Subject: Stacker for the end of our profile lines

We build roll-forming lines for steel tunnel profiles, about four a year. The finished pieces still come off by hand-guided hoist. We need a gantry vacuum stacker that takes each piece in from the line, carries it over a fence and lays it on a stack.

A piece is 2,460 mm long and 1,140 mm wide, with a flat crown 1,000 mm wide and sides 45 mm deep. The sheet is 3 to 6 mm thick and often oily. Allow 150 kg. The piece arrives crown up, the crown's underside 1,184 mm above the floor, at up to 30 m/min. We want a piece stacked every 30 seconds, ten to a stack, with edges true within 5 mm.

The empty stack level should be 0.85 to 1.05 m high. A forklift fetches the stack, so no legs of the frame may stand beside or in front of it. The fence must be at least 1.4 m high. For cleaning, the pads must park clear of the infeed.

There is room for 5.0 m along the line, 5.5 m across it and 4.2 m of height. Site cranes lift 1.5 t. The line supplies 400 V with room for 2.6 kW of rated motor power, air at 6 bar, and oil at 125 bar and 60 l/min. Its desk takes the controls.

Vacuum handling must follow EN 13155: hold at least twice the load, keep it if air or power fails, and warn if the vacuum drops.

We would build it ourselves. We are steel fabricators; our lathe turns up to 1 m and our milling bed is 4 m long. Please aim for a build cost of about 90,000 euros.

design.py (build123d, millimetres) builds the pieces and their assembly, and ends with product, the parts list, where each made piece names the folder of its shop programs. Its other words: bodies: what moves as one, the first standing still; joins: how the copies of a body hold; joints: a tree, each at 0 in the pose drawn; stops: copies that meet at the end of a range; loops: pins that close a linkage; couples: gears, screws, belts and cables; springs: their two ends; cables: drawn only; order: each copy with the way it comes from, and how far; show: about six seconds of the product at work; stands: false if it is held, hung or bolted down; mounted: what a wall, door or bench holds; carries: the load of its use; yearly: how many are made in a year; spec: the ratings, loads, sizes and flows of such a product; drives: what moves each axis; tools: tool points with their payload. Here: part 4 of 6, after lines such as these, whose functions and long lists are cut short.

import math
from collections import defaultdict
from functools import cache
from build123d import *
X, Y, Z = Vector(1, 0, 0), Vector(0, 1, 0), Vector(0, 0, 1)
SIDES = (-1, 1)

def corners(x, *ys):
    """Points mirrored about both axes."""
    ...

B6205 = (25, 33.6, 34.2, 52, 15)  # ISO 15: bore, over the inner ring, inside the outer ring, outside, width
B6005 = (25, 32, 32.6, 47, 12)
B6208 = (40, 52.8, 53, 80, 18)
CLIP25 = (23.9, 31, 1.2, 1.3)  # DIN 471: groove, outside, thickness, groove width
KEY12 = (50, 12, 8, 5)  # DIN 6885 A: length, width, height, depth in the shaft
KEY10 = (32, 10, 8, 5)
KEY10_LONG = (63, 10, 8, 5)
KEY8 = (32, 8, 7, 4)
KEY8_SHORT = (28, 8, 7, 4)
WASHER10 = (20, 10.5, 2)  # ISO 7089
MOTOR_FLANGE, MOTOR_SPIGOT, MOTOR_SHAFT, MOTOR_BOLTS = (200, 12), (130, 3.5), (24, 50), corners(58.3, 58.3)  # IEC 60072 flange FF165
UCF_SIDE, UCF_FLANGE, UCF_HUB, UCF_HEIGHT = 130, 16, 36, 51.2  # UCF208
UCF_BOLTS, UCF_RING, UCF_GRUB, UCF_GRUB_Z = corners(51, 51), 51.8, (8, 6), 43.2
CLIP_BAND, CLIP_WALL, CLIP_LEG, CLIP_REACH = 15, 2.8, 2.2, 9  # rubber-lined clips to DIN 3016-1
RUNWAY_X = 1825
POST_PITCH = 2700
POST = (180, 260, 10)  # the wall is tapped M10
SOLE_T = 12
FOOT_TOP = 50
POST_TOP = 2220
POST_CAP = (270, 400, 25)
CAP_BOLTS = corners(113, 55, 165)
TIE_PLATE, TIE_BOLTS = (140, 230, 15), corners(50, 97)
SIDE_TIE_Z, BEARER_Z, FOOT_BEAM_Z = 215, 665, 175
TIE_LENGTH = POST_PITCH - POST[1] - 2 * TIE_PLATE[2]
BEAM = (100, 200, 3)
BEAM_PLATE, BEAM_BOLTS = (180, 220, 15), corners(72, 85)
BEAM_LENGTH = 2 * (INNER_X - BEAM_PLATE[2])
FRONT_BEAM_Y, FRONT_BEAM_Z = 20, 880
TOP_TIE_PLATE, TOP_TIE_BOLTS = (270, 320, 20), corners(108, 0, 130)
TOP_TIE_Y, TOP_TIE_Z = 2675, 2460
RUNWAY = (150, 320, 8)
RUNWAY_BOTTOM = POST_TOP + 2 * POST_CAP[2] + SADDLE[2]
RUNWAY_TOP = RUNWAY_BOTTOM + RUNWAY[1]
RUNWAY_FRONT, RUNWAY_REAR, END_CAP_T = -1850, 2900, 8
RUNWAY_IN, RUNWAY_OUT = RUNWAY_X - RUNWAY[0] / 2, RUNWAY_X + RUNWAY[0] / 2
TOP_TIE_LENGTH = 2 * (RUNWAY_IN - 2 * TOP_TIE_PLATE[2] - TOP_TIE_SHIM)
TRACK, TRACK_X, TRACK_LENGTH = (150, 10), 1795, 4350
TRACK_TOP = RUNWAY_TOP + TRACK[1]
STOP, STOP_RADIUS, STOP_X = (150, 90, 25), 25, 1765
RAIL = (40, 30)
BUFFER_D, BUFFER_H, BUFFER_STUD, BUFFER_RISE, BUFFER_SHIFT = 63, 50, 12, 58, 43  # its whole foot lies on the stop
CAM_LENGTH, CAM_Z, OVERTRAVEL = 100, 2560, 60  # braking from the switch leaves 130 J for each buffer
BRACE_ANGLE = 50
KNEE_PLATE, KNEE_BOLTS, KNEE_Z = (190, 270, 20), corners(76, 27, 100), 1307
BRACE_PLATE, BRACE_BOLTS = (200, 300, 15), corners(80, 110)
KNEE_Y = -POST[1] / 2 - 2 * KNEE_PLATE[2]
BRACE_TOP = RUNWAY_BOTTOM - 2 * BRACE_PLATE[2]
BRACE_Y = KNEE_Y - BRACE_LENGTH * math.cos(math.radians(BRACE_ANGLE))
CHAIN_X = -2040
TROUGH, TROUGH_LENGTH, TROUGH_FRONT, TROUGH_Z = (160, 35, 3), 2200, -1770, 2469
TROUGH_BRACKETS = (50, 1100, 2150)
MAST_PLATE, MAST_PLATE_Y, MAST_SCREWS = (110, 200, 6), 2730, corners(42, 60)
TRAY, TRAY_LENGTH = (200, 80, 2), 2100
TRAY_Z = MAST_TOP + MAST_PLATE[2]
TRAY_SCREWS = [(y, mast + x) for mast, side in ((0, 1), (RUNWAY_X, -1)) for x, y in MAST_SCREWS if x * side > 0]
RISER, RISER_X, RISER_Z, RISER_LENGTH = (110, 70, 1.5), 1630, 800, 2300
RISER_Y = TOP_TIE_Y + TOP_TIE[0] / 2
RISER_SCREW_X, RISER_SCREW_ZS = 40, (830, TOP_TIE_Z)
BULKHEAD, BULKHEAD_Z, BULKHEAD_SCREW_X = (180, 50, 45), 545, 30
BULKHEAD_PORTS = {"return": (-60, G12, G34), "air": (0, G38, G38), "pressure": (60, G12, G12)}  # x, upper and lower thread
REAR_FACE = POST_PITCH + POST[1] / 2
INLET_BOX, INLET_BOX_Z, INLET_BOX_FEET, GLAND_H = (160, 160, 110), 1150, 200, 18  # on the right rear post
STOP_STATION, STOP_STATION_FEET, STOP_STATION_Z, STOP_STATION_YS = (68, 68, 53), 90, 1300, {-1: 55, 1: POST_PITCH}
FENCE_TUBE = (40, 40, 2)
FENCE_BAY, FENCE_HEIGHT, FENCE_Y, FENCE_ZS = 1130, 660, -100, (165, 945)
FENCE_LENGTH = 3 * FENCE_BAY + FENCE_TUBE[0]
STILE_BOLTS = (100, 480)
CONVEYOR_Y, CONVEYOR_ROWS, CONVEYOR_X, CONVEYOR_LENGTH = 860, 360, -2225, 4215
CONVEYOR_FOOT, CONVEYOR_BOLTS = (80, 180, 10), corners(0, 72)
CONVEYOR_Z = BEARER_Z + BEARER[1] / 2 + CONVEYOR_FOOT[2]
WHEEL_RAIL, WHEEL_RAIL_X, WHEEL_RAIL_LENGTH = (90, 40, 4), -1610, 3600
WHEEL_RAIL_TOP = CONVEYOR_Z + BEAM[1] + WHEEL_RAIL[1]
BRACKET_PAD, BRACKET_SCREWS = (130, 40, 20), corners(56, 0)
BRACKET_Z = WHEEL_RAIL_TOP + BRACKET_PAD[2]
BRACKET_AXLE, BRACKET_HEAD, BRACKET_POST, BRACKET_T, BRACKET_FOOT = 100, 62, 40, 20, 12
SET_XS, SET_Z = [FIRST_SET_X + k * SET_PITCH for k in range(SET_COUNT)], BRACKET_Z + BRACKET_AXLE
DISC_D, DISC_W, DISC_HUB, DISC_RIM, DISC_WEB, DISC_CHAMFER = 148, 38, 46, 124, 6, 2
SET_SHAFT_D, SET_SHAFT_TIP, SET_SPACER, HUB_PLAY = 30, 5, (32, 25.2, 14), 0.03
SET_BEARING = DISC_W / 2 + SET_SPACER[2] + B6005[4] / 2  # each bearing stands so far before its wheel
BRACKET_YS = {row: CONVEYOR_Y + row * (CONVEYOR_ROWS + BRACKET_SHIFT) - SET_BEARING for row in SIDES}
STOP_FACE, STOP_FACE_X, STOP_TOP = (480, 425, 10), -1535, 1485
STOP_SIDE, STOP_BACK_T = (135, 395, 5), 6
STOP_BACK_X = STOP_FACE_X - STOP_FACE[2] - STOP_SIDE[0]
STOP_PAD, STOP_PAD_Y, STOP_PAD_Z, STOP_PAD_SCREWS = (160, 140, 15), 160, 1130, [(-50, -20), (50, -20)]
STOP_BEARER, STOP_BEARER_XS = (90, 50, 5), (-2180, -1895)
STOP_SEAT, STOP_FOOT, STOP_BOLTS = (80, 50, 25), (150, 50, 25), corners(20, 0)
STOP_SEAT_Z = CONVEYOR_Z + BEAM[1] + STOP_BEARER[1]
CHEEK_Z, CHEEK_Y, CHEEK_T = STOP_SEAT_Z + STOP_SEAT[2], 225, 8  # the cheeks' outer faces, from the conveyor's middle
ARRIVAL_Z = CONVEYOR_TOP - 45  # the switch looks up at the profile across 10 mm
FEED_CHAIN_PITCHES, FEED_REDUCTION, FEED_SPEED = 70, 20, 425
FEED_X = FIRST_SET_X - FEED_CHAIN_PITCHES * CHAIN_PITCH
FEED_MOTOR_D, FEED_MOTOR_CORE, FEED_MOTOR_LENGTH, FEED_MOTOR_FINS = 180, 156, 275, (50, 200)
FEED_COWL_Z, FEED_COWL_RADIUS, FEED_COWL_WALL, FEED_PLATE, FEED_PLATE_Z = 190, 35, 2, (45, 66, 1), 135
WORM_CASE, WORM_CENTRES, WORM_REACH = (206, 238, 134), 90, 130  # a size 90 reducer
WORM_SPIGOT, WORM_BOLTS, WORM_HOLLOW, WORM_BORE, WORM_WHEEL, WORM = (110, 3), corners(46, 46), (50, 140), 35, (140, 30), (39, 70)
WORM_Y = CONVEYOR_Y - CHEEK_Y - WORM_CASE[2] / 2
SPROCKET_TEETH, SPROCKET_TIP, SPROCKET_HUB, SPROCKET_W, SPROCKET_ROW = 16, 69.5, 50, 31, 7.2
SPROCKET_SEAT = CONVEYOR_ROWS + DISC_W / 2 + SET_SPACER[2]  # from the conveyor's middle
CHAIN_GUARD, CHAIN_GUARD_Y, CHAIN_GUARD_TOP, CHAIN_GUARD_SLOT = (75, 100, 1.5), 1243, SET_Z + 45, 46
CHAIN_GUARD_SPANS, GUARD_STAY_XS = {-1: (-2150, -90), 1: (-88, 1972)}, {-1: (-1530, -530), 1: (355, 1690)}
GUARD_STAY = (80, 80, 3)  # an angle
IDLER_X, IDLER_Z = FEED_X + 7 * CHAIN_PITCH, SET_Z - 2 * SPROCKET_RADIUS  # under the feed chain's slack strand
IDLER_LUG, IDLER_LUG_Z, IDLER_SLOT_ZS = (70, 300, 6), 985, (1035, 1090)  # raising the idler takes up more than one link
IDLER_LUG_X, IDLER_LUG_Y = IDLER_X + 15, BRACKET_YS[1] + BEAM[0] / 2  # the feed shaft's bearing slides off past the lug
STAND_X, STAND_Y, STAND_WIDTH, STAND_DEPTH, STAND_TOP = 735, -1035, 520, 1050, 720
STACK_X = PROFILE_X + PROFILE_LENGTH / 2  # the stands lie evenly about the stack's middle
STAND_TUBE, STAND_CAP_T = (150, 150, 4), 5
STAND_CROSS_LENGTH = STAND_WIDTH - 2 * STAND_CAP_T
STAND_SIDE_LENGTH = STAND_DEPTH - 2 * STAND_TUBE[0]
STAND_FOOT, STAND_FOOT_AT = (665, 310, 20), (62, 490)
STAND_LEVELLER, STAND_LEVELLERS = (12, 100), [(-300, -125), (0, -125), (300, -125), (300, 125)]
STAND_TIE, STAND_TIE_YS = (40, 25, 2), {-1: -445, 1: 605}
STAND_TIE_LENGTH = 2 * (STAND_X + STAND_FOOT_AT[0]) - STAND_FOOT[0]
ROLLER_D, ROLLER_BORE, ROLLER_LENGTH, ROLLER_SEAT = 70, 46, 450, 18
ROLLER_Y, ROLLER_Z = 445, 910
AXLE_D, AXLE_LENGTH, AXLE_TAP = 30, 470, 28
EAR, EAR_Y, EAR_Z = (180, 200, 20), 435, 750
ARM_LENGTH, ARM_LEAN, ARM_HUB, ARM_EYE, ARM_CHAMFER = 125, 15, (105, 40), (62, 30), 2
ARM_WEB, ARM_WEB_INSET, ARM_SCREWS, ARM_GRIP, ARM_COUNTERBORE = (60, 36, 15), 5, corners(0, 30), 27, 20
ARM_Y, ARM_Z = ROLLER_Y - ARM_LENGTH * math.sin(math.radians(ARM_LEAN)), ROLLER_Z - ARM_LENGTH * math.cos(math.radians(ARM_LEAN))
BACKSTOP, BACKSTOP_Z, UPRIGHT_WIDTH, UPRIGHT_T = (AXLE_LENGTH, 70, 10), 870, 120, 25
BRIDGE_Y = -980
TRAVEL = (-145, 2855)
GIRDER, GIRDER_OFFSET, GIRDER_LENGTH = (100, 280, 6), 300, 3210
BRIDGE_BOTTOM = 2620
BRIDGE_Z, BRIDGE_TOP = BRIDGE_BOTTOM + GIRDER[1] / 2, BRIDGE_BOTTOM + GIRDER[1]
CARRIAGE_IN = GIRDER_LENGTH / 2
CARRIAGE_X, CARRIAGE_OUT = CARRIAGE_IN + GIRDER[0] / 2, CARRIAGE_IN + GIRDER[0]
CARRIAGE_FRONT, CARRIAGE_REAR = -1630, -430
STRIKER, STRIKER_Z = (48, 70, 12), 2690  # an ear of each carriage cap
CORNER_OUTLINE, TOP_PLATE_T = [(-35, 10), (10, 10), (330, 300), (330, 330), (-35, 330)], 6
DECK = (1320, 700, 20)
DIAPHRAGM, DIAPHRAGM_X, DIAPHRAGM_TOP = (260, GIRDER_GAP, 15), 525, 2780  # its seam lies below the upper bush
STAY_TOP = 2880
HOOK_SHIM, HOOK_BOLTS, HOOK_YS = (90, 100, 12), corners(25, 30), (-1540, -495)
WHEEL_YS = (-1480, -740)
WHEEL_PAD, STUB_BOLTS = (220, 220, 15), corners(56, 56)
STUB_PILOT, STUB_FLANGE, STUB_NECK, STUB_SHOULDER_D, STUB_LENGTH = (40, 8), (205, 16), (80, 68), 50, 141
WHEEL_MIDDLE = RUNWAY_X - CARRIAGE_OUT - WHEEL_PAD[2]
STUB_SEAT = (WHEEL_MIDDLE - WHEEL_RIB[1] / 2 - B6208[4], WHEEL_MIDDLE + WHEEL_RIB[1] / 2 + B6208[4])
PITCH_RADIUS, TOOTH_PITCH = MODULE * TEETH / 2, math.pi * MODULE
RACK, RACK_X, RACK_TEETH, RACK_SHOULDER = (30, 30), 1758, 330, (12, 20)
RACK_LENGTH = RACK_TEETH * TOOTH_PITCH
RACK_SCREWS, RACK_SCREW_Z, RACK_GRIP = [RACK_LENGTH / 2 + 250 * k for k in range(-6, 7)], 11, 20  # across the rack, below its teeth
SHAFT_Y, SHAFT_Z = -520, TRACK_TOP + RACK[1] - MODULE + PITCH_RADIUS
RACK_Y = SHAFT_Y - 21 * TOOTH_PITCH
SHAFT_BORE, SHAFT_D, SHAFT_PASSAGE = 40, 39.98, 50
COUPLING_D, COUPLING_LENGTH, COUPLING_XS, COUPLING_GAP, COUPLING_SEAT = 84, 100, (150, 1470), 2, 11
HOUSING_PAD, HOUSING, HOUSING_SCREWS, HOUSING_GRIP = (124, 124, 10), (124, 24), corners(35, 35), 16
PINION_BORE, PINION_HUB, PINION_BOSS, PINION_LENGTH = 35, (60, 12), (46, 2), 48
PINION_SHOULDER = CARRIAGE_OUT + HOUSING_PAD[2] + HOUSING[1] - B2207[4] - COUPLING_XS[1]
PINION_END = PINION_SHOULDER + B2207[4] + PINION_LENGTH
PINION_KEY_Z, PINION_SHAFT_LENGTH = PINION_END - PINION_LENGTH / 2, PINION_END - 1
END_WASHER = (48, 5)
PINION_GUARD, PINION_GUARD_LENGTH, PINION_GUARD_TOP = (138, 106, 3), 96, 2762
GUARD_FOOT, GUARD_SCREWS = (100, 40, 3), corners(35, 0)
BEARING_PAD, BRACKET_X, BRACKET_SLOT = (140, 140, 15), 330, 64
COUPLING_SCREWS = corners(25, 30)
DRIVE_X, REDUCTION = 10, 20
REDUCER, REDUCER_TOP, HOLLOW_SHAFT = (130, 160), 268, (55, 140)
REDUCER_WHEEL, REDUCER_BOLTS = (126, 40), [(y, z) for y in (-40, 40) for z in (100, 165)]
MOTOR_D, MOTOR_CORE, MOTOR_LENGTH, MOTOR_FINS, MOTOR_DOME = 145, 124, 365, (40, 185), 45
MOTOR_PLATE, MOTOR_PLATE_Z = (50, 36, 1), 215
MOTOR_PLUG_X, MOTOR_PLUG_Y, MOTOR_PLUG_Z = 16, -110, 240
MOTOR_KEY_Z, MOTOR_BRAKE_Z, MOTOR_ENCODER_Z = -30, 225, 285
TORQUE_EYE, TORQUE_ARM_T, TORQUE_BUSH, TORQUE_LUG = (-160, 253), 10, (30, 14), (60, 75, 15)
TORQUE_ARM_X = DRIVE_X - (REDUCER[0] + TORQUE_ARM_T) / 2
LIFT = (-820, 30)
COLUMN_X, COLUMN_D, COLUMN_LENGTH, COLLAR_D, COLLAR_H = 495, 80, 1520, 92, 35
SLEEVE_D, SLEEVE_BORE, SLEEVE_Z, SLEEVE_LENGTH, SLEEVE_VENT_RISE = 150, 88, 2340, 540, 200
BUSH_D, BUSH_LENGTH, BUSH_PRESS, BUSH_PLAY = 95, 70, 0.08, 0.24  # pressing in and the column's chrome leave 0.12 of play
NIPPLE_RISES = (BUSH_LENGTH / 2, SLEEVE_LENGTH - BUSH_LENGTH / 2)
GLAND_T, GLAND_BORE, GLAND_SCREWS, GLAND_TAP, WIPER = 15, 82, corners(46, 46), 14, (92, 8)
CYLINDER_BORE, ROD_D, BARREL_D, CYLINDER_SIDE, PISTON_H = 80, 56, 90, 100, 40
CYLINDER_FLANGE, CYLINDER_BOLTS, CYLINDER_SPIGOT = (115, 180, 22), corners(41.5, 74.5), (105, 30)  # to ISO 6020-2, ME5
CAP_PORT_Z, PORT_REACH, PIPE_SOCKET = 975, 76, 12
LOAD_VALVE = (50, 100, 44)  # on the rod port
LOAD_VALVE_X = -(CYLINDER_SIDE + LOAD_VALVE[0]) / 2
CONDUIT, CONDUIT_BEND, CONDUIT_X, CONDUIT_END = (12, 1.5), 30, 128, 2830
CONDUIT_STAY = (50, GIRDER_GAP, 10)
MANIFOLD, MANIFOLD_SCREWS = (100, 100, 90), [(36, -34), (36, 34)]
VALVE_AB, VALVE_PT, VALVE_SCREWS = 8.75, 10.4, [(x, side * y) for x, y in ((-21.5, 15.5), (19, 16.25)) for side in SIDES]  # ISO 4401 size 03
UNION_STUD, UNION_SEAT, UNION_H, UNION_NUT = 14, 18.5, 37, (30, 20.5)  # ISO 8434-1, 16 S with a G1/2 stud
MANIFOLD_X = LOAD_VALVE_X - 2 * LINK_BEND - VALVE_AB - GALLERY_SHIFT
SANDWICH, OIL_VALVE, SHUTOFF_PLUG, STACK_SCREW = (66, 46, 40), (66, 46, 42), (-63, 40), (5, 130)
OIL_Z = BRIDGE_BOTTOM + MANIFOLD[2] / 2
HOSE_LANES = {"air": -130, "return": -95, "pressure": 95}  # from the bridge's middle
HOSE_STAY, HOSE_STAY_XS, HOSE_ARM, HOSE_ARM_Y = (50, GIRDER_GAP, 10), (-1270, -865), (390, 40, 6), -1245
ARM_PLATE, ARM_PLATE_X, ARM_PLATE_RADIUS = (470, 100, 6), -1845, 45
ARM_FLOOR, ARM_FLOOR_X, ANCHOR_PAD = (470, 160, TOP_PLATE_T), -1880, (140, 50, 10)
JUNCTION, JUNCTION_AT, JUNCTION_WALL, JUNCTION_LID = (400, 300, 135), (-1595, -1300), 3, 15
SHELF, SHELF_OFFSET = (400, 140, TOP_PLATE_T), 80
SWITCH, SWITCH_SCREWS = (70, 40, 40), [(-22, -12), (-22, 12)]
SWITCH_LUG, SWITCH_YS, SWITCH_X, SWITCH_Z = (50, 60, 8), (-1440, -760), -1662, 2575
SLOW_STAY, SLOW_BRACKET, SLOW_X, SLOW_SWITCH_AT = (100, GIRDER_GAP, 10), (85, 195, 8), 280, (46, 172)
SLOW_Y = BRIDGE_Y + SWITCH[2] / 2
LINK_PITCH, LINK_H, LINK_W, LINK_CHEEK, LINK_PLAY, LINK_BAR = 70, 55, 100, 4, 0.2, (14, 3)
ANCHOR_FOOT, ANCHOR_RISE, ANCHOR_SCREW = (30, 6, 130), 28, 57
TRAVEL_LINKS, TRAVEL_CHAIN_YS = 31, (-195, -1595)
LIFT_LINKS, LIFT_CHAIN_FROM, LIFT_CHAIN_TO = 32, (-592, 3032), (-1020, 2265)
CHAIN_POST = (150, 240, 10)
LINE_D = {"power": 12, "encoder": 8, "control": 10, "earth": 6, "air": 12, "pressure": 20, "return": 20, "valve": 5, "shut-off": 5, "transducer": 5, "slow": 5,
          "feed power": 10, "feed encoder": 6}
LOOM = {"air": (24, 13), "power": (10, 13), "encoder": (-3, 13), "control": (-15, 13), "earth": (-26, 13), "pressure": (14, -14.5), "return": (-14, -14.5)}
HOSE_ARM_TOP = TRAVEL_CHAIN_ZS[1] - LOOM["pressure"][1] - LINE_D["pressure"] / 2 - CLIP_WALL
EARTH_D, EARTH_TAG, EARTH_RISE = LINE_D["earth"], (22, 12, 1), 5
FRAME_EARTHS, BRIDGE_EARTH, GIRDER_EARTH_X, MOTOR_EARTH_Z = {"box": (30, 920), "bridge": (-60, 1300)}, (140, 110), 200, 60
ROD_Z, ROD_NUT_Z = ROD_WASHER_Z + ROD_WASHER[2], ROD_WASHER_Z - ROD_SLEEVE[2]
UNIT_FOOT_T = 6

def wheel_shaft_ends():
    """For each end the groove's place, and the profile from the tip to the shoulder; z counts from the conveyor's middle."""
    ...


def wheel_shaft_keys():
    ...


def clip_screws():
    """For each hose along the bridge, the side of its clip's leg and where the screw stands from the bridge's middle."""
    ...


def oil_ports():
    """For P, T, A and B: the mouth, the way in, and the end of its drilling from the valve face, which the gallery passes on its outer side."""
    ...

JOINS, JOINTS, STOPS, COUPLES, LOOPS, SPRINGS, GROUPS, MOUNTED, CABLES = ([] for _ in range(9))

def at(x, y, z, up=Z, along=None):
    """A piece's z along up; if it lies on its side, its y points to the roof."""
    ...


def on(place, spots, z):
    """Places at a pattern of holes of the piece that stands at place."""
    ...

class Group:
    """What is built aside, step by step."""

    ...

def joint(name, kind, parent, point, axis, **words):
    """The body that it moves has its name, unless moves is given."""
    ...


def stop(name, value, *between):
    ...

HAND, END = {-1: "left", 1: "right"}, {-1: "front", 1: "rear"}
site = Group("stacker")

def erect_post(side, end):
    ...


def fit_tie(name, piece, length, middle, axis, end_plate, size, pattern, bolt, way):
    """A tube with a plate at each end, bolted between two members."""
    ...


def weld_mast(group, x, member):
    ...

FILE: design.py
def lay_runway(side):
    x, stop_x, rack_back = side * RUNWAY_X, side * STOP_X, RACK_X + RACK[0] / 2
    group = Group(f"{HAND[side]} runway")
    beam = group.put("Runway", at(x, RUNWAY_FRONT + END_CAP_T, RUNWAY_BOTTOM + RUNWAY[1] / 2, Y))
    for end, y in ((-1, RUNWAY_FRONT), (1, RUNWAY_REAR)):
        group.put("Runway cap", at(x, y - end * END_CAP_T, RUNWAY_BOTTOM + RUNWAY[1] / 2, end * Y), weld=beam)
    for y in (0, POST_PITCH):
        saddle = group.put("Saddle", at(x, y, RUNWAY_BOTTOM, -Z), weld=beam)
        group.put("Runway pad", at(x, y, POST_TOP + POST_CAP[2]), way=-Z, weld=saddle)
    group.put("Brace pad", at(x, BRACE_Y, RUNWAY_BOTTOM, -Z), weld=beam)
    group.put("Top tie pad", at(side * RUNWAY_IN, TOP_TIE_Y, TOP_TIE_Z, -side * X), weld=beam)
    track = group.put("Track plate", at(side * TRACK_X, RUNWAY_FRONT, RUNWAY_TOP + TRACK[1] / 2, Y), way=Z, weld=beam)
    group.put("Rail", at(x, RUNWAY_FRONT + STOP[2], TRACK_TOP + RAIL[1] / 2, Y), way=Z, weld=track)
    # The shoulder is stitched on its outer side only, so that the rack lies flat against it.
    group.put("Rack shoulder", at(side * (rack_back + RACK_SHOULDER[0] / 2), RACK_Y, TRACK_TOP + RACK_SHOULDER[1] / 2, Y), way=Z, weld=track)
    stops = [at(stop_x, RUNWAY_FRONT, TRACK_TOP, Y), at(stop_x, RUNWAY_FRONT + TRACK_LENGTH, TRACK_TOP, -Y)]
    group.put("End stop", *stops, way=Z, weld=track)
    weld_mast(group, x, beam)
    if side < 0:
        starts = (SWITCH_YS[0] + TRAVEL[0] + OVERTRAVEL - CAM_LENGTH, SWITCH_YS[1] + TRAVEL[1] - OVERTRAVEL)
        group.put("Switch target", *[at(RAIL[0] / 2 - RUNWAY_IN, y, CAM_Z, Y) for y in starts], way=X, weld=beam)
        for piece, start in (("Chain trough", TROUGH_FRONT), ("Cable trough", TROUGH_FRONT + TROUGH_LENGTH + 2)):
            brackets = group.put("Trough bracket", *[at(-RUNWAY_OUT, start + y, TROUGH_Z, -Y) for y in TROUGH_BRACKETS], way=-X, weld=beam)
            group.put(piece, at(CHAIN_X, start, TROUGH_Z, Y), way=Z, weld=brackets)
        group.put("Trough pad", at(CHAIN_X, TRAVEL_CHAIN_YS[0] + LINK_PITCH / 2, TROUGH_Z, -Z), weld="Chain trough-1")
    for place in stops:
        group.put("Buffer", Pos(-side * BUFFER_SHIFT, 0) * place * Pos(0, BUFFER_RISE, STOP[2]))
    group.put("Rack", at(side * RACK_X, RACK_Y + RACK_LENGTH * (side < 0), TRACK_TOP, Z, side * Y))
    group.put("Screw M8x30", *[at(side * (rack_back - RACK_GRIP), RACK_Y + along, TRACK_TOP + RACK_SCREW_Z, -side * X) for along in RACK_SCREWS])
    site.take(group, Z)
    site.put("Flange bolt", *[place for y in (0, POST_PITCH) for place in on(at(x, y, POST_TOP), CAP_BOLTS, 2 * POST_CAP[2])], travel=60)


def fit_brace(side):
    x, slope = side * RUNWAY_X, math.radians(BRACE_ANGLE)
    group = Group(f"{HAND[side]} brace")
    brace = group.put("Knee brace", at(x, KNEE_Y, KNEE_Z, Vector(0, -math.cos(slope), math.sin(slope)), Vector(0, math.sin(slope), math.cos(slope))))
    lower, upper = at(x, KNEE_Y + KNEE_PLATE[2], KNEE_Z, -Y), at(x, BRACE_Y, BRACE_TOP + BRACE_PLATE[2], -Z)
    group.put("Knee plate", lower, way=Y, weld=brace)
    group.put("Brace plate", upper, way=Z, weld=brace)
    site.take(group, side * X)
    site.put("Bolt M12x35", *on(lower, KNEE_BOLTS, KNEE_PLATE[2]))
    site.put("Bolt M12x30", *on(upper, BRACE_BOLTS, BRACE_PLATE[2]))


def fit_earth(group, place):
    group.put("Earth tag", place, travel=200)
    group.put("Screw M6x10", place * Pos(0, 0, EARTH_TAG[2]), travel=200)


def erect_frame():
    for side in SIDES:
        for end in SIDES:
            erect_post(side, end)
        for piece, z in (("Side tie", SIDE_TIE_Z), ("Bearer", BEARER_Z)):
            fit_tie(f"{HAND[side]} {piece.lower()}", piece, TIE_LENGTH, Vector(side * RUNWAY_X, POST_PITCH / 2, z), Y, "Tie plate", TIE_PLATE, TIE_BOLTS, "Bolt M10x30", side * X)
    fit_tie("foot beam", "Foot beam", BEAM_LENGTH, Vector(0, POST_PITCH, FOOT_BEAM_Z), X, "Tie plate", TIE_PLATE, TIE_BOLTS, "Bolt M10x30", -Y)
    fit_tie("front beam", "Front beam", BEAM_LENGTH, Vector(0, FRONT_BEAM_Y, FRONT_BEAM_Z), X, "Beam plate", BEAM_PLATE, BEAM_BOLTS, "Bolt M10x30", Y)
    for side in SIDES:
        lay_runway(side)
        fit_brace(side)
    fit_tie("top tie", "Top tie", TOP_TIE_LENGTH, Vector(0, TOP_TIE_Y, TOP_TIE_Z), X, "Top tie plate", TOP_TIE_PLATE, TOP_TIE_BOLTS, "Bolt M12x35", Y)
    for side in SIDES:
        site.put(f"{HAND[side]} tray".capitalize(), at(0, MAST_PLATE_Y, TRAY_Z, side * X), way=Z)
        site.put("Screw M6x10", *[at(side * x, MAST_PLATE_Y + y, TRAY_Z + TRAY[2]) for y, x in TRAY_SCREWS])
    site.put("Riser", at(RISER_X, RISER_Y, RISER_Z), way=Y)
    site.put("Screw M5x8", *[at(RISER_X + side * RISER_SCREW_X, RISER_Y + RISER[2], z, Y) for side in SIDES for z in RISER_SCREW_ZS])


def bulkhead_port(line):
    return Vector(RISER_X + BULKHEAD_PORTS[line][0], RISER_Y + BULKHEAD[1] / 2, BULKHEAD_Z + BULKHEAD[2])


def stop_station_place(side):
    return at(side * (RUNWAY_X + POST[0] / 2), STOP_STATION_YS[side], STOP_STATION_Z, side * X, -Z)


def fit_supplies():
    """Oil and air end under the riser, below and away from everything electric."""
    site.put("Bulkhead", at(RISER_X, RISER_Y + BULKHEAD[1] / 2, BULKHEAD_Z), way=Y)
    site.put("Screw M8x60", *[at(RISER_X + side * BULKHEAD_SCREW_X, RISER_Y + BULKHEAD[1], BULKHEAD_Z + BULKHEAD[2] / 2, Y) for side in SIDES])
    for line in BULKHEAD_PORTS:
        site.put("Air union" if line == "air" else "Oil union", at(*bulkhead_port(line)))
    box = at(RUNWAY_X, REAR_FACE, INLET_BOX_Z, Y)
    site.put("Connection box", box)
    site.put("Screw M6x16", *on(box, corners(0, INLET_BOX_FEET / 2), UNIT_FOOT_T))
    for x, z in FRAME_EARTHS.values():
        fit_earth(site, at(RUNWAY_X + x, REAR_FACE, z, Y, Z))
    for place in map(stop_station_place, SIDES):
        site.put("Stop station", place)
        site.also("Stop button", place * Pos(0, 0, STOP_STATION[2]))
        site.put("Screw M6x16", *on(place, corners(0, STOP_STATION_FEET / 2), UNIT_FOOT_T))


def weld_conveyor_frame():
    group, beams, feet, z = Group("conveyor frame"), [], [], CONVEYOR_Z + BEAM[1] / 2
    for row, y in BRACKET_YS.items():
        beam = group.put("Conveyor beam", at(CONVEYOR_X, y, z, X), way=Z)
        beams.append(beam)
        feet += [at(side * RUNWAY_X, y, CONVEYOR_Z - CONVEYOR_FOOT[2]) for side in SIDES]
        group.put("Conveyor foot", *feet[-2:], way=-Z, weld=beam)
        for side in SIDES:
            group.put("Conveyor cap", at(CONVEYOR_X + CONVEYOR_LENGTH * (side > 0), y, z, side * X), weld=beam)
        rail = group.put("Conveyor rail", at(WHEEL_RAIL_X, y, WHEEL_RAIL_TOP, X, -Y), way=Z, weld=beam)
        stays = [*GUARD_STAY_XS[-1], *GUARD_STAY_XS[1]] * (row > 0)
        group.put("Bracket pad", *[at(x, y, WHEEL_RAIL_TOP) for x in SET_XS + stays], weld=rail)
    for k, x in enumerate(STOP_BEARER_XS):
        bearer = group.put("Stop bearer", at(x, BRACKET_YS[-1] - BEAM[0] / 2, STOP_SEAT_Z, Y, X), way=Z, weld=beams)
        group.put("Stop seat", *[stop_seat_place(k, side) for side in SIDES], weld=bearer)
    group.put("Idler lug", at(IDLER_LUG_X, IDLER_LUG_Y, IDLER_LUG_Z, Y), weld=beams[-1])
    site.take(group, Z)
    site.put("Screw M8x20", *[place for foot in feet for place in on(foot, CONVEYOR_BOLTS, CONVEYOR_FOOT[2])])


def stop_seat_place(k, side):
    """The feet beside the reducer and its bearing lie inside the cheeks, the others outside."""
    reach = CHEEK_Y + STOP_FOOT[1] / 2 if k else CHEEK_Y - CHEEK_T - STOP_FOOT[1] / 2
    return at(STOP_BEARER_XS[k], CONVEYOR_Y + side * reach, STOP_SEAT_Z)


def fit_end_stop():
    group, middle = Group("conveyor stop"), Vector(STOP_BACK_X + STOP_SIDE[0] / 2, CONVEYOR_Y, STOP_TOP - STOP_SIDE[2] - STOP_SIDE[1] / 2)
    face = group.put("Stop face", at(STOP_FACE_X - STOP_FACE[2], CONVEYOR_Y, STOP_TOP - STOP_FACE[1] / 2, X))
    sides = group.put("Stop side", *[at(*(middle + Y * side * STOP_FACE[0] / 2), -side * Y) for side in SIDES], way=-X, weld=face)
    back = group.put("Stop back", at(STOP_BACK_X, CONVEYOR_Y, middle.Z, X), way=-X, weld=sides)
    group.put("Stop cap", at(middle.X, CONVEYOR_Y, STOP_TOP - STOP_SIDE[2]), weld=[face, back, *sides])
    for side in SIDES:
        cheek = group.put(f"{END[side]} stop cheek".capitalize(), at(STOP_BACK_X, CONVEYOR_Y + side * CHEEK_Y + CHEEK_T * (side < 0), CHEEK_Z, -Y), way=-X, weld=back)
        group.put("Stop foot", *[stop_seat_place(k, side) * Pos((STOP_FOOT[0] - STOP_SEAT[0]) / 2, 0, STOP_SEAT[2]) for k in range(2)], way=-Z, weld=cheek)
    group.put("Bearing pad", at(FEED_X, CONVEYOR_Y + CHEEK_Y, SET_Z, Y), weld=cheek)
    site.take(group, Z)
    site.put("Bolt M12x45", *[place for k in range(2) for side in SIDES for place in on(stop_seat_place(k, side), STOP_BOLTS, STOP_SEAT[2] + STOP_FOOT[2])])
    pads = [at(STOP_FACE_X, CONVEYOR_Y + side * STOP_PAD_Y, STOP_PAD_Z, X) for side in SIDES]
    site.put("Stop pad", *pads)
    site.put("Screw M8x25", *[place for pad in pads for place in on(pad, STOP_PAD_SCREWS, STOP_PAD[2])])
    switch = at(STOP_FACE_X, CONVEYOR_Y, ARRIVAL_Z, X, Z)
    site.put("Proximity switch", switch)
    site.put("Screw M5x50", *on(switch, SWITCH_SCREWS, SWITCH[2]))


def along_shaft(x, z):
    """A place on one of the conveyor's shafts, with the keyway on top."""
    return at(x, CONVEYOR_Y + z, SET_Z, Y, Z)


def key_place(x, z, d, key):
    return at(x, CONVEYOR_Y + z, SET_Z + d / 2 - key[3], Z, Y)


def fit_sprocket(group, x, shaft, body):
    group.put("Wheel key", key_place(x, wheel_shaft_keys()[-1], B6005[0], KEY8_SHORT), body=body)
    sprocket = group.put("Sprocket", along_shaft(x, SPROCKET_SEAT), body=body)
    group.put("Small circlip", along_shaft(x, SPROCKET_SEAT + SPROCKET_W), body=body, snap=shaft)
    joint(body, "hinge", "frame", (x, CONVEYOR_Y, SET_Z), Y)
    return sprocket

def fit_wheel_set(name, x):
    """Two wheels keyed to one shaft. The shoulders of the two brackets face each other, and so locate it."""
    group = Group(name, name)
    shaft = group.put("Wheel shaft", along_shaft(x, 0))

    def fit_wheel(row, **joins):
        group.put("Wheel key", key_place(x, row * CONVEYOR_ROWS, B6005[0], KEY8_SHORT))
        group.put("Conveyor wheel", along_shaft(x, row * CONVEYOR_ROWS - DISC_W / 2), way=row * Y, **joins)

    def fit_spacer(row, side):
        group.put("Wheel spacer", along_shaft(x, row * CONVEYOR_ROWS + side * DISC_W / 2 - SET_SPACER[2] * (side < 0)), way=row * Y)

    def fit_bracket(row):
        pedestal, seat = Group(f"{name} {END[row]} bracket"), along_shaft(x, row * CONVEYOR_ROWS - SET_BEARING - B6005[4] / 2)
        bracket = pedestal.put("Wheel bracket", at(x, BRACKET_YS[row] + row * BRACKET_T / 2, SET_Z, -row * Y))
        pedestal.put("Bracket outer ring", seat, way=-row * Y, press=bracket)
        pedestal.also("Bracket inner ring", seat, name, press=shaft)
        group.take(pedestal, row * Y)

    fit_wheel(-1, press=shaft)
    fit_spacer(-1, -1)
    fit_bracket(-1)
    group.put("Small circlip", along_shaft(x, wheel_shaft_ends()[-1][0] - CLIP25[2]), way=-Y, snap=shaft)
    fit_bracket(1)
    fit_spacer(1, -1)
    fit_wheel(1)
    fit_spacer(1, 1)
    sprocket = fit_sprocket(group, x, shaft, name)
    site.take(group, Z)
    site.put("Screw M8x25", *[place for y in BRACKET_YS.values() for place in on(at(x, y, BRACKET_Z), BRACKET_SCREWS, BRACKET_FOOT)], travel=250)
    return sprocket


FEED_FLANGE = at(FEED_X - WORM_REACH, WORM_Y, SET_Z + WORM_CENTRES, -X)


def fit_feed_drive():
    """The feed shaft runs in the reducer on the front cheek, and in a flange bearing on the rear one."""
    middle, hollow = WORM_Y - CONVEYOR_Y, along_shaft(FEED_X, WORM_Y - CONVEYOR_Y - WORM_HOLLOW[1] / 2)
    drive = Group("feed gear motor")
    shaft = drive.put("Feed shaft", along_shaft(FEED_X, 0), body="feed")
    drive.put("Feed key", key_place(FEED_X, middle, WORM_BORE, KEY10_LONG), body="feed")
    drive.put("Worm case", at(FEED_X, WORM_Y, SET_Z, Y), way=-Y, travel=200)
    wheel = drive.also("Worm wheel", hollow, "feed")
    worm = drive.also("Worm", FEED_FLANGE, "feed rotor")
    drive.put("End washer", hollow * Rot(180, 0, 0), body="feed")
    drive.put("Bolt M10x25", hollow * Rot(180, 0, 0) * Pos(0, 0, END_WASHER[1]), body="feed")
    motor = Group("feed motor")
    motor.put("Feed motor", FEED_FLANGE)
    motor.also("Feed motor rotor", FEED_FLANGE, "feed rotor")
    motor.also("Feed motor cowl", FEED_FLANGE * Pos(0, 0, FEED_COWL_Z))
    motor.also("Feed motor plate", FEED_FLANGE * at(FEED_MOTOR_D / 2, 0, FEED_PLATE_Z, X))
    motor.put("Motor key", FEED_FLANGE * at(MOTOR_SHAFT[0] / 2 - KEY8[3], 0, MOTOR_KEY_Z, X, Z), body="feed rotor")
    drive.take(motor, -X)
    for place in on(FEED_FLANGE, MOTOR_BOLTS, MOTOR_FLANGE[1]):
        drive.put("Bolt M10x25", place, path=[-X * 28, Z * 2 * (place.position.Z - FEED_FLANGE.position.Z)])
    site.take(drive, -Y, 700)
    site.put("Bolt M10x25", *on(at(FEED_X, CONVEYOR_Y - CHEEK_Y, SET_Z, Y), WORM_BOLTS, CHEEK_T))
    pad = along_shaft(FEED_X, CHEEK_Y + BEARING_PAD[2])
    site.put("Flange bearing", pad, travel=250)
    site.also("Flange bearing ring", pad, "feed")
    site.put("Bolt M14x30", *on(pad, UCF_BOLTS, UCF_FLANGE))
    for place in grub_places(pad):
        site.put("Grub screw", place, body="feed")
    sprocket = fit_sprocket(site, FEED_X, shaft, "feed")
    joint("feed rotor", "hinge", "frame", FEED_FLANGE.position, X)
    COUPLES.append({"follows": "feed rotor", "drive": "feed", "ratio": FEED_REDUCTION, "between": [worm, wheel], "unit": True})
    return sprocket


def fit_idler():
    """Its nut clamps it at any height of the lug's slot."""
    site.put("Idler axle", at(IDLER_X, IDLER_LUG_Y + IDLER_LUG[2], IDLER_Z, Y))
    place = at(IDLER_X, CONVEYOR_Y + SPROCKET_SEAT + SPROCKET_ROW / 2, IDLER_Z, Y)
    sprocket = site.also("Idler sprocket", place, "idler")
    site.put("Idler nut", at(IDLER_X, IDLER_LUG_Y, IDLER_Z, -Y), travel=40)
    joint("idler", "hinge", "frame", place.position, Y)
    return sprocket


def fit_chain_guard(side):
    group, y, (start, end) = Group(f"{HAND[side]} chain guard"), CHAIN_GUARD_Y + CHAIN_GUARD[0] / 2, CHAIN_GUARD_SPANS[side]
    hood = group.put(group.name.capitalize(), at(start, y, CHAIN_GUARD_TOP, X, -Y))
    group.put("Chain guard end", at(end if side > 0 else start, y, CHAIN_GUARD_TOP - CHAIN_GUARD[1] / 2, side * X), weld=hood)
    group.put("Guard stay", *[at(x + BRACKET_PAD[0] / 2, CHAIN_GUARD_Y, BRACKET_Z, -X) for x in GUARD_STAY_XS[side]], way=-Y, weld=hood)
    site.take(group, Z)
    site.put("Screw M8x20", *[place for x in GUARD_STAY_XS[side] for place in on(at(x, BRACKET_YS[1], BRACKET_Z), BRACKET_SCREWS, GUARD_STAY[2])], travel=250)


def fit_conveyor():
    weld_conveyor_frame()
    fit_end_stop()
    shafts = [("feed", FEED_X, fit_feed_drive())]
    shafts += [(f"wheel set {k}", x, fit_wheel_set(f"wheel set {k}", x)) for k, x in enumerate(SET_XS, 1)]
    idler = fit_idler()
    # The chains take the sprockets' two rows in turn. The short ones run on fixed centres, and the idler tensions the long one.
    for k, ((driver, x, driving), (follower, _, driven)) in enumerate(zip(shafts, shafts[1:])):
        row = SPROCKET_SEAT + SPROCKET_ROW / 2 + k % 2 * (SPROCKET_W - SPROCKET_ROW)
        chain = site.wind("Wheel chain" if k else "Feed chain", at(x, CONVEYOR_Y + row, SET_Z, -Y))
        COUPLES.append({"follows": follower, "drive": driver, "between": [driven, driving], "belt": chain})
        if driver == "feed":
            COUPLES.append({"follows": "idler", "drive": driver, "between": [idler, driving], "belt": chain, "crossed": True})
    for side in SIDES:
        fit_chain_guard(side)


def fit_fence(name, foot):
    group, half = Group(name), FENCE_TUBE[1] / 2
    rails = group.put("Fence rail", *[at(-FENCE_LENGTH / 2, FENCE_Y, z, X) for z in (foot + half, foot + FENCE_HEIGHT - half)], way=Y)
    group.put("Fence stile", *[at(side * FENCE_BAY / 2, FENCE_Y, foot + 2 * half) for side in SIDES], way=Y, weld=rails)
    levels = [foot + 2 * half + z for z in STILE_BOLTS]
    for side in SIDES:
        stile = group.put("Fence end stile", at(side * 1.5 * FENCE_BAY, FENCE_Y, foot + 2 * half), way=Y, weld=rails)
        group.put("Fence spacer", *[at(side * (FENCE_LENGTH / 2 - FENCE_TUBE[0]), FENCE_Y, z, side * X) for z in levels], weld=stile)
    group.put("Mesh panel", *[at(bay * FENCE_BAY, FENCE_Y + half, foot + FENCE_HEIGHT / 2, Y) for bay in (-1, 0, 1)], weld=rails)
    site.take(group, -Y)
    for side in SIDES:
        site.put("Screw M10x70", *[at(side * (FENCE_LENGTH / 2 - FENCE_TUBE[0]), FENCE_Y, z, -side * X) for z in levels])


def build_roller(name, x, y):
    group = Group(name)
    axle = group.put("Roller axle", at(x - AXLE_LENGTH / 2, y, ROLLER_Z, X))
    shell = group.put("Roller", at(x - ROLLER_LENGTH / 2, y, ROLLER_Z, X), travel=500, body=name)
    for side in SIDES:
        seat = at(x + side * (ROLLER_LENGTH / 2 - ROLLER_SEAT), y, ROLLER_Z, side * X)
        group.put("Roller inner ring", seat, press=axle)
        group.also("Roller outer ring", seat, name, press=shell)
        group.put("Small circlip", seat * Pos(0, 0, B6205[4]), snap=axle)
    joint(name, "hinge", "frame", (x, y, ROLLER_Z), X)
    return group


def fit_roller_arm(stand, x, face):
    """Its hub is screwed to the inside of the ear, and its eye leans forward."""
    hub = at(x + face * STAND_WIDTH / 2, STAND_Y - ARM_Y, ARM_Z, -face * X) * Rot(0, 0, -face * ARM_LEAN)
    group = Group(f"{stand.name} {HAND[face]} arm")
    web = group.put("Roller arm", hub * Pos(0, 0, ARM_WEB_INSET))
    group.put("Arm hub", hub, way=-hub.y_axis.direction, weld=web)
    group.put("Arm eye", hub * Pos(0, ARM_LENGTH, (STAND_WIDTH - AXLE_LENGTH) / 2 - ARM_EYE[1]), way=hub.y_axis.direction, weld=web)
    stand.take(group, Z)
    stand.put("Screw M12x45", *on(hub, ARM_SCREWS, ARM_GRIP))


def stand_foot_place(side, end, low, high):
    """The same plate serves all four corners; two lie upside down."""
    up = -side * end
    return at(STACK_X + side * (STAND_X + STAND_FOOT_AT[0]), STAND_Y + end * STAND_FOOT_AT[1], low if up > 0 else high, up * Z, side * X)


def lay_stand_soles(end):
    """A tie on the floor sets the distance between the two stands."""
    group = Group(f"{END[end]} stand soles")
    soles = group.put("Stand sole", *[stand_foot_place(side, end, 0, SOLE_T) for side in SIDES], way=Z)
    group.put("Stand tie", at(STACK_X - STAND_TIE_LENGTH / 2, STAND_Y + STAND_TIE_YS[end], STAND_TIE[1] / 2, X), way=Z, weld=soles)
    site.take(group, Z)
    MOUNTED.extend(soles)
    return dict(zip(SIDES, soles))


def erect_stand(side, soles):
    x, z = STACK_X + side * STAND_X, STAND_TOP - STAND_TUBE[1] / 2
    leg_x, leg_y = (STAND_WIDTH - STAND_TUBE[0]) / 2, (STAND_DEPTH - STAND_TUBE[0]) / 2
    group, crosses, levellers = Group(f"{HAND[side]} stand"), {}, {}
    for end in SIDES:
        y, place = STAND_Y + end * leg_y, stand_foot_place(side, end, FOOT_TOP - STAND_FOOT[2], FOOT_TOP)
        foot_x, foot_y, _ = place.position
        foot = group.put("Stand foot", place, way=Z)
        legs = group.put("Stand leg", *[at(x + face * leg_x, y, FOOT_TOP) for face in SIDES], weld=foot)
        crosses[end] = group.put("Stand cross beam", at(x - STAND_CROSS_LENGTH / 2, y, z, X), way=Z, weld=legs)
        for face in SIDES:
            group.put("Stand cap", at(x + face * STAND_CROSS_LENGTH / 2, y, z, face * X), weld=crosses[end])
        levellers[soles[end][side]] = [at(foot_x + side * u, foot_y - end * v, SOLE_T + STAND_LEVELLER[1]) for u, v in STAND_LEVELLERS]
    beams = group.put("Stand side beam", *[at(x + face * leg_x, STAND_Y - STAND_SIDE_LENGTH / 2, z, Y) for face in SIDES], way=Z, travel=200, weld=crosses.values())
    # The uprights are welded with a gauge of the axle's length between them.
    uprights = group.put("Roller upright", *[at(x + face * AXLE_LENGTH / 2, STAND_Y + ROLLER_Y, ROLLER_Z, face * X) for face in SIDES], way=Z, weld=crosses[1])
    group.put("Roller guard", at(x, STAND_Y + ROLLER_Y - ROLLER_D / 2 - 8, BACKSTOP_Z, -Y), weld=uprights)
    for face, beam in zip(SIDES, beams):
        group.put("Stand ear", at(x + face * STAND_WIDTH / 2 + EAR[2] * (face > 0), STAND_Y - EAR_Y, EAR_Z, -X), way=face * X, weld=beam)
    for face in SIDES:
        fit_roller_arm(group, x, face)
    for end in SIDES:
        group.take(build_roller(f"{HAND[side]} {END[end]} roller", x, STAND_Y + end * ROLLER_Y), Z)
    for face in SIDES:
        front, rear = [at(x + face * AXLE_LENGTH / 2, STAND_Y + end * ROLLER_Y, ROLLER_Z, face * X) for end in SIDES]
        group.put("Washer", front * Pos(0, 0, ARM_EYE[1]))
        group.put("Bolt M10x50", front * Pos(0, 0, ARM_EYE[1] + WASHER10[2]))
        group.put("Bolt M10x45", rear * Pos(0, 0, UPRIGHT_T))
    for sole, places in levellers.items():
        group.put("Stand leveller", *places, rests=sole)
    site.take(group, Z)


def weld_bridge(bridge):
    girders = [bridge.put(f"{END[end]} girder".capitalize(), at(-CARRIAGE_IN, BRIDGE_Y + end * GIRDER_OFFSET, BRIDGE_Z, X), way=Z, travel=300) for end in SIDES]
    deck = bridge.put("Deck", at(0, BRIDGE_Y, BRIDGE_BOTTOM - DECK[2]), way=-Z, weld=girders)
    for side in SIDES:
        x = side * CARRIAGE_X
        sleeve = bridge.put("Guide sleeve", at(side * COLUMN_X, BRIDGE_Y, SLEEVE_Z), travel=600, weld=deck)
        bridge.put("Diaphragm", at(side * DIAPHRAGM_X, BRIDGE_Y, DIAPHRAGM_TOP - DIAPHRAGM[2], Z, side * X), weld=[sleeve, *girders])
        carriage = bridge.put("Carriage", at(x, CARRIAGE_FRONT + STRIKER[2], BRIDGE_Z, Y), way=side * X, weld=girders)
        for end, y in ((-1, CARRIAGE_FRONT), (1, CARRIAGE_REAR)):
            bridge.put("Carriage cap", at(x, y + (side - end) * STRIKER[2] / 2, BRIDGE_Z, -side * Y), way=end * Y, weld=carriage)
        bridge.put("Corner gusset", at(side * CARRIAGE_IN, CARRIAGE_FRONT, BRIDGE_TOP + TOP_PLATE_T * (side > 0), -side * Z, -side * X), way=Z, weld=[carriage, girders[0]])
        bridge.put("Wheel pad", *[at(side * CARRIAGE_OUT, y, BRIDGE_Z, side * X) for y in WHEEL_YS], weld=carriage)
        bridge.put("Hook shim", *[at(x, y, BRIDGE_BOTTOM, -Z) for y in HOOK_YS], weld=carriage)
        bridge.put("Bearing pad", at(side * CARRIAGE_IN, SHAFT_Y, SHAFT_Z, -side * X), weld=carriage)
        bridge.put("Housing pad", at(side * CARRIAGE_OUT, SHAFT_Y, SHAFT_Z, side * X), weld=carriage)
        bridge.put("Bearing bracket", at(side * BRACKET_X - BEARING_PAD[2] * (side < 0), SHAFT_Y, SHAFT_Z, X), way=Y, weld=girders[1])
    left = "Carriage-1"
    bridge.put("Torque lug", at(TORQUE_ARM_X - TORQUE_BUSH[1] / 2, SHAFT_Y + TORQUE_EYE[0], BRIDGE_TOP + TORQUE_LUG[1] / 2, -X), way=Z, weld=girders[1])
    floor = bridge.put("Chain arm floor", at(ARM_FLOOR_X, CARRIAGE_FRONT + ARM_PLATE[2] + ARM_FLOOR[1] / 2, BRIDGE_TOP), weld=left)
    bridge.put("Chain arm", at(ARM_PLATE_X, CARRIAGE_FRONT + ARM_PLATE[2], BRIDGE_TOP, -Y), weld=floor)
    bridge.put("Anchor pad", at(CHAIN_X, TRAVEL_CHAIN_YS[1] + LINK_PITCH / 2, BRIDGE_TOP, -Z), weld=floor)
    bridge.put("Box shelf", at(JUNCTION_AT[0], JUNCTION_AT[1] + SHELF_OFFSET, BRIDGE_TOP), weld=[left, girders[0]])
    bridge.put("Chain post", at(LIFT_CHAIN_FROM[0] - ANCHOR_RISE, BRIDGE_Y, DIAPHRAGM_TOP + CHAIN_POST[1] / 2, -X), way=Z, weld="Diaphragm-1")
    bridge.put("Switch lug", *[at(SWITCH_X + SWITCH_LUG[2], y, BRIDGE_BOTTOM - SWITCH_LUG[0] / 2, -X, -Z) for y in SWITCH_YS], way=-Z, weld=left)
    bridge.put("Conduit stay", at(CONDUIT_X, BRIDGE_Y, STAY_TOP - CONDUIT_STAY[2]), weld=girders)
    bridge.put("Hose stay", *[at(x, BRIDGE_Y, STAY_TOP - HOSE_STAY[2]) for x in HOSE_STAY_XS], weld=girders)
    bridge.put("Hose arm", at(-CARRIAGE_OUT - HOSE_ARM[0] / 2, HOSE_ARM_Y, HOSE_ARM_TOP - HOSE_ARM[2]), way=-X, weld=left)
    stay = bridge.put("Switch stay", at(SLOW_X, BRIDGE_Y, STAY_TOP - SLOW_STAY[2]), weld=girders)
    bridge.put("Switch bracket", at(SLOW_X, SLOW_Y + SLOW_BRACKET[2], STAY_TOP + SLOW_BRACKET[1] / 2, -Y), way=Z, weld=stay)


def fit_guides(bridge):
    for k, side in enumerate(SIDES, 1):
        for end, z in ((-1, SLEEVE_Z), (1, SLEEVE_Z + SLEEVE_LENGTH)):
            mouth = at(side * COLUMN_X, BRIDGE_Y, z, end * Z)
            # The seats are finished in line after the bridge is welded, both sleeves in one set-up.
            bridge.put("Guide bush", mouth * Pos(0, 0, -BUSH_LENGTH), press=f"Guide sleeve-{k}")
            wiper = bridge.put("Wiper", mouth)
            bridge.put("Gland", mouth, press=wiper)
            bridge.put("Screw M6x25", *on(mouth, GLAND_SCREWS, GLAND_T))
        for end, z in zip(SIDES, NIPPLE_RISES):
            bridge.put("Grease nipple", at(side * COLUMN_X, BRIDGE_Y + SLEEVE_D / 2, SLEEVE_Z + z, Y), path=[Y * 40, end * Z * 300])


def fit_wheels(bridge):
    for k, side in enumerate(SIDES, 1):
        for end, y in zip(SIDES, WHEEL_YS):
            name, face = f"{HAND[side]} {END[end]} wheel", at(side * (CARRIAGE_OUT + WHEEL_PAD[2]), y, BRIDGE_Z, side * X)
            axle = Group(f"{name} stub", "bridge")
            flange = axle.put("Stub flange", face)
            stub = axle.put("Wheel stub", face, weld=flange)
            bridge.take(axle, side * X)
            bridge.put("Bolt M12x30", *on(face, STUB_BOLTS, STUB_FLANGE[1]), travel=160)
            group = Group(name, name)
            wheel = group.put("Guide wheel" if side < 0 else "Floating wheel", face * Pos(0, 0, WHEEL_MIDDLE))
            for way, z in ((-side, STUB_SEAT[0]), (side, STUB_SEAT[1] - B6208[4])):
                group.put("Wheel outer ring", face * Pos(0, 0, z), way=way * X, press=wheel)
                group.also("Wheel inner ring", face * Pos(0, 0, z), "bridge", press=stub)
            bridge.take(group, side * X)
            bridge.put("Large circlip", face * Pos(0, 0, STUB_SEAT[1]), snap=stub)
            joint(name, "hinge", "bridge", (side * RUNWAY_X, y, BRIDGE_Z), X)
            COUPLES.append({"follows": name, "drive": "travel", "between": [wheel, f"Rail-{k}"], "friction": True})


def grub_places(bearing):
    return [bearing * at(*(way * (SHAFT_D / 2 + UCF_GRUB[1]) + Z * UCF_GRUB_Z), way) for way in (X, Y)]


def fit_flange_bearing(bridge, place, travel):
    bridge.put("Flange bearing", place, path=[place.z_axis.direction * travel, Y * 250])
    bridge.also("Flange bearing ring", place, "cross shaft")
    bridge.put("Bolt M14x30", *on(place, UCF_BOLTS, UCF_FLANGE))
    return grub_places(place)


def fit_pinion_guard(bridge, side):
    guard, foot = Group(f"{HAND[side]} pinion guard", "bridge"), at(side * CARRIAGE_OUT, SHAFT_Y, PINION_GUARD_TOP + GUARD_FOOT[1] / 2, side * X)
    hood = guard.put("Pinion guard", at(side * CARRIAGE_OUT, SHAFT_Y, PINION_GUARD_TOP, side * X, -side * Y))
    guard.put("Guard end", at(side * (CARRIAGE_OUT + PINION_GUARD_LENGTH), SHAFT_Y, PINION_GUARD_TOP - PINION_GUARD[1] / 2, side * X), weld=hood)
    guard.put("Guard foot", foot, way=Z, weld=hood)
    bridge.take(guard, Z)
    bridge.put("Screw M6x10", *on(foot, GUARD_SCREWS, GUARD_FOOT[2]))


def fit_pinion(bridge, side):
    """The pinion's shaft is turned in one piece, and runs in a bearing on each wall of the carriage. Returns it and its line shaft."""
    start, turned = at(side * COUPLING_XS[1], SHAFT_Y, SHAFT_Z, side * X, Z), Y if side < 0 else Z  # the grub screws face the rear and the roof
    grubs = fit_flange_bearing(bridge, at(side * (CARRIAGE_IN - BEARING_PAD[2]), SHAFT_Y, SHAFT_Z, -side * X, turned), 60)
    shaft = bridge.put("Pinion shaft", start, travel=PINION_END, body="cross shaft")
    pad = at(side * (CARRIAGE_OUT + HOUSING_PAD[2]), SHAFT_Y, SHAFT_Z, side * X)
    housing = bridge.put("Pinion housing", pad)
    bridge.put("Screw M8x25", *on(pad, HOUSING_SCREWS, HOUSING_GRIP))
    bridge.put("Pinion inner ring", start * Pos(0, 0, PINION_SHOULDER), body="cross shaft", press=shaft)
    bridge.also("Pinion outer ring", start * Pos(0, 0, PINION_SHOULDER), press=housing)
    bridge.put("Pinion key", at(side * (COUPLING_XS[1] + PINION_KEY_Z), SHAFT_Y, SHAFT_Z + PINION_BORE / 2 - KEY10[3]), body="cross shaft")
    bridge.put("Pinion", start * Pos(0, 0, PINION_END) * Rot(180, 0, 0), way=side * X, body="cross shaft")
    bridge.put("End washer", start * Pos(0, 0, PINION_END), body="cross shaft")
    bridge.put("Bolt M10x25", start * Pos(0, 0, PINION_END + END_WASHER[1]), body="cross shaft")
    fit_pinion_guard(bridge, side)
    line = bridge.put("Line shaft", at(side * COUPLING_XS[0], SHAFT_Y, SHAFT_Z, side * X), way=Y, travel=250, body="cross shaft")
    grubs += fit_flange_bearing(bridge, at(side * BRACKET_X, SHAFT_Y, SHAFT_Z, -side * X, turned), 200)
    for place in grubs:
        bridge.put("Grub screw", place, body="cross shaft")
    return shaft, line


def fit_travel_drive(bridge):
    shafts = {side: fit_pinion(bridge, side) for side in SIDES}
    drive, case = Group("gear motor", "bridge"), at(DRIVE_X, SHAFT_Y, SHAFT_Z)
    shaft = drive.put("Centre shaft", at(0, SHAFT_Y, SHAFT_Z, X, Z), body="cross shaft")
    drive.put("Reducer key", case * Pos(0, 0, SHAFT_BORE / 2 - KEY12[3]), body="cross shaft")
    drive.put("Reducer case", case, way=X, travel=250)
    output = drive.also("Reducer output", case, "cross shaft")
    hub = drive.also("Reducer input", case, "rotor")
    for side in SIDES:
        drive.put("Large circlip", at(DRIVE_X + side * HOLLOW_SHAFT[1] / 2, SHAFT_Y, SHAFT_Z, side * X), body="cross shaft", snap=shaft)
    flange = case * Pos(0, 0, REDUCER_TOP)
    motor = Group("motor", "bridge")
    motor.put("Motor stator", flange)
    motor.also("Motor rotor", flange, "rotor")
    motor.also("Motor brake", flange * Pos(0, 0, MOTOR_BRAKE_Z))
    motor.also("Motor encoder", flange * Pos(0, 0, MOTOR_ENCODER_Z))
    motor.also("Motor plate", flange * at(0, -MOTOR_D / 2 - 1, MOTOR_PLATE_Z, -Y))
    for side in SIDES:
        motor.also("Motor plug", flange * Pos(side * MOTOR_PLUG_X, MOTOR_PLUG_Y, MOTOR_PLUG_Z))
    motor.put("Motor key", flange * at(MOTOR_SHAFT[0] / 2 - KEY8[3], 0, MOTOR_KEY_Z, X, Z), body="rotor")
    drive.take(motor, Z)
    drive.put("Screw M10x25", *on(flange, MOTOR_BOLTS, MOTOR_FLANGE[1]), travel=400)
    arm = drive.put("Torque arm", at(TORQUE_ARM_X - TORQUE_ARM_T / 2, SHAFT_Y, SHAFT_Z, X), way=-X)
    drive.put("Bolt M10x25", *on(at(TORQUE_ARM_X, SHAFT_Y, SHAFT_Z, -X), REDUCER_BOLTS, TORQUE_ARM_T / 2))
    eye = at(TORQUE_ARM_X - TORQUE_BUSH[1] / 2, SHAFT_Y + TORQUE_EYE[0], SHAFT_Z + TORQUE_EYE[1], X)
    drive.put("Torque bush", eye, way=-X, press=arm)
    bridge.take(drive, Y, 400)
    bridge.put("Bolt M12x30", eye * Pos(0, 0, TORQUE_BUSH[1]))
    for side, (outer, line) in shafts.items():
        for x, pair in zip(COUPLING_XS, ([shaft, line], [line, outer])):
            place = at(side * x, SHAFT_Y, SHAFT_Z)
            bridge.put("Coupling base", place * Rot(180, 0, 0), body="cross shaft", clamp=pair)
            bridge.put("Coupling cap", place, body="cross shaft", clamp=pair)
            bridge.put("Screw M8x30", *on(place, COUPLING_SCREWS, COUPLING_SEAT), body="cross shaft")
    joint("cross shaft", "hinge", "bridge", case.position, X)
    joint("rotor", "hinge", "bridge", flange.position, Z)
    COUPLES.append({"follows": "cross shaft", "drive": "travel", "ratio": -math.degrees(1 / PITCH_RADIUS), "between": ["Pinion-1", "Rack-1"]})  # the right pair meshes alike
    COUPLES.append({"follows": "rotor", "drive": "cross shaft", "ratio": REDUCTION, "between": [hub, output], "unit": True})


def fit_cylinder(bridge):
    barrel = bridge.put("Cylinder barrel", at(0, BRIDGE_Y, BRIDGE_BOTTOM), travel=800)
    rod = bridge.also("Cylinder rod", at(0, BRIDGE_Y, ROD_Z), "head")
    bridge.also("Counterbalance valve", at(LOAD_VALVE_X, BRIDGE_Y, OIL_Z))
    bridge.put("Bolt M16x40", *on(at(0, BRIDGE_Y, BRIDGE_BOTTOM), CYLINDER_BOLTS, CYLINDER_FLANGE[2]))
    cap_port = at(-CYLINDER_SIDE / 2, BRIDGE_Y, BRIDGE_BOTTOM + CAP_PORT_Z, -X)
    cap_union = bridge.put("Oil union", cap_port)
    rod_union = bridge.put("Oil union", at(LOAD_VALVE_X, BRIDGE_Y + LOAD_VALVE[1] / 2, OIL_Z, Y))
    group, foot, socket = Group("oil manifold", "bridge"), Vector(MANIFOLD_X, BRIDGE_Y, BRIDGE_BOTTOM), PORT_REACH - PIPE_SOCKET
    group.put("Oil manifold", at(*foot))
    unions = {port: group.put("Oil union", at(*(foot + mouth), -way)) for port, (mouth, way, _) in oil_ports().items()}
    face = at(MANIFOLD_X, BRIDGE_Y - MANIFOLD[1] / 2, OIL_Z, -Y)
    for k, valve in enumerate(("Oil shutoff valve", "Reducing valve", "Proportional valve")):
        group.put(valve, face * Pos(0, 0, k * SANDWICH[2]))
    group.put("Stack screw", *on(face, VALVE_SCREWS, 2 * SANDWICH[2] + OIL_VALVE[2]), travel=150)
    group.put("Feed pipe", at(*(cap_port.position - X * UNION_SEAT), Z, -X), crimp=[unions["A"], cap_union])
    bridge.take(group, path=[-X * 60, Z * 1100])
    bridge.put("Screw M8x100", *on(at(*foot), MANIFOLD_SCREWS, MANIFOLD[2]))
    bridge.put("Link pipe", at(*(foot + oil_ports()["B"][0] + Y * UNION_SEAT)), path=[Y * 40, Z * 1100], crimp=[unions["B"], rod_union])
    conduit = bridge.put("Conduit", at(socket, BRIDGE_Y, BRIDGE_BOTTOM + CAP_PORT_Z), path=[X * 50, Z * 900], crimp=barrel)
    bridge.put("Conduit grommet", at(CONDUIT_X, BRIDGE_Y, CONDUIT_END, -Z), path=[-Z * 20, X * 60, Z * 1000], press=conduit)
    stop("lift", LIFT[1], rod, barrel)

def fit_hose_clips(bridge):
    rests = [(-CARRIAGE_X, BRIDGE_TOP), *[(x, STAY_TOP) for x in HOSE_STAY_XS]]
    for line, (leg, _) in clip_screws().items():
        places, across = [at(x, BRIDGE_Y + HOSE_LANES[line], z, Z, leg * Y) for x, z in rests], LOOM[line][0]
        if line != "air":
            places.append(at(CHAIN_X - across, HOSE_ARM_Y, HOSE_ARM_TOP, Z, -across * X))
        bridge.put("Tube clip" if line == "air" else "Hose clip", *places)
        bridge.put("Screw M6x10", *[place * Pos(LINE_D[line] / 2 + CLIP_REACH, 0, CLIP_LEG) for place in places])


MOTOR_STRAP = (at(GIRDER_EARTH_X, BRIDGE_Y + GIRDER_OFFSET, BRIDGE_TOP, Z, -X), at(DRIVE_X + MOTOR_D / 2, SHAFT_Y, SHAFT_Z + REDUCER_TOP + MOTOR_EARTH_Z, X, -Y))
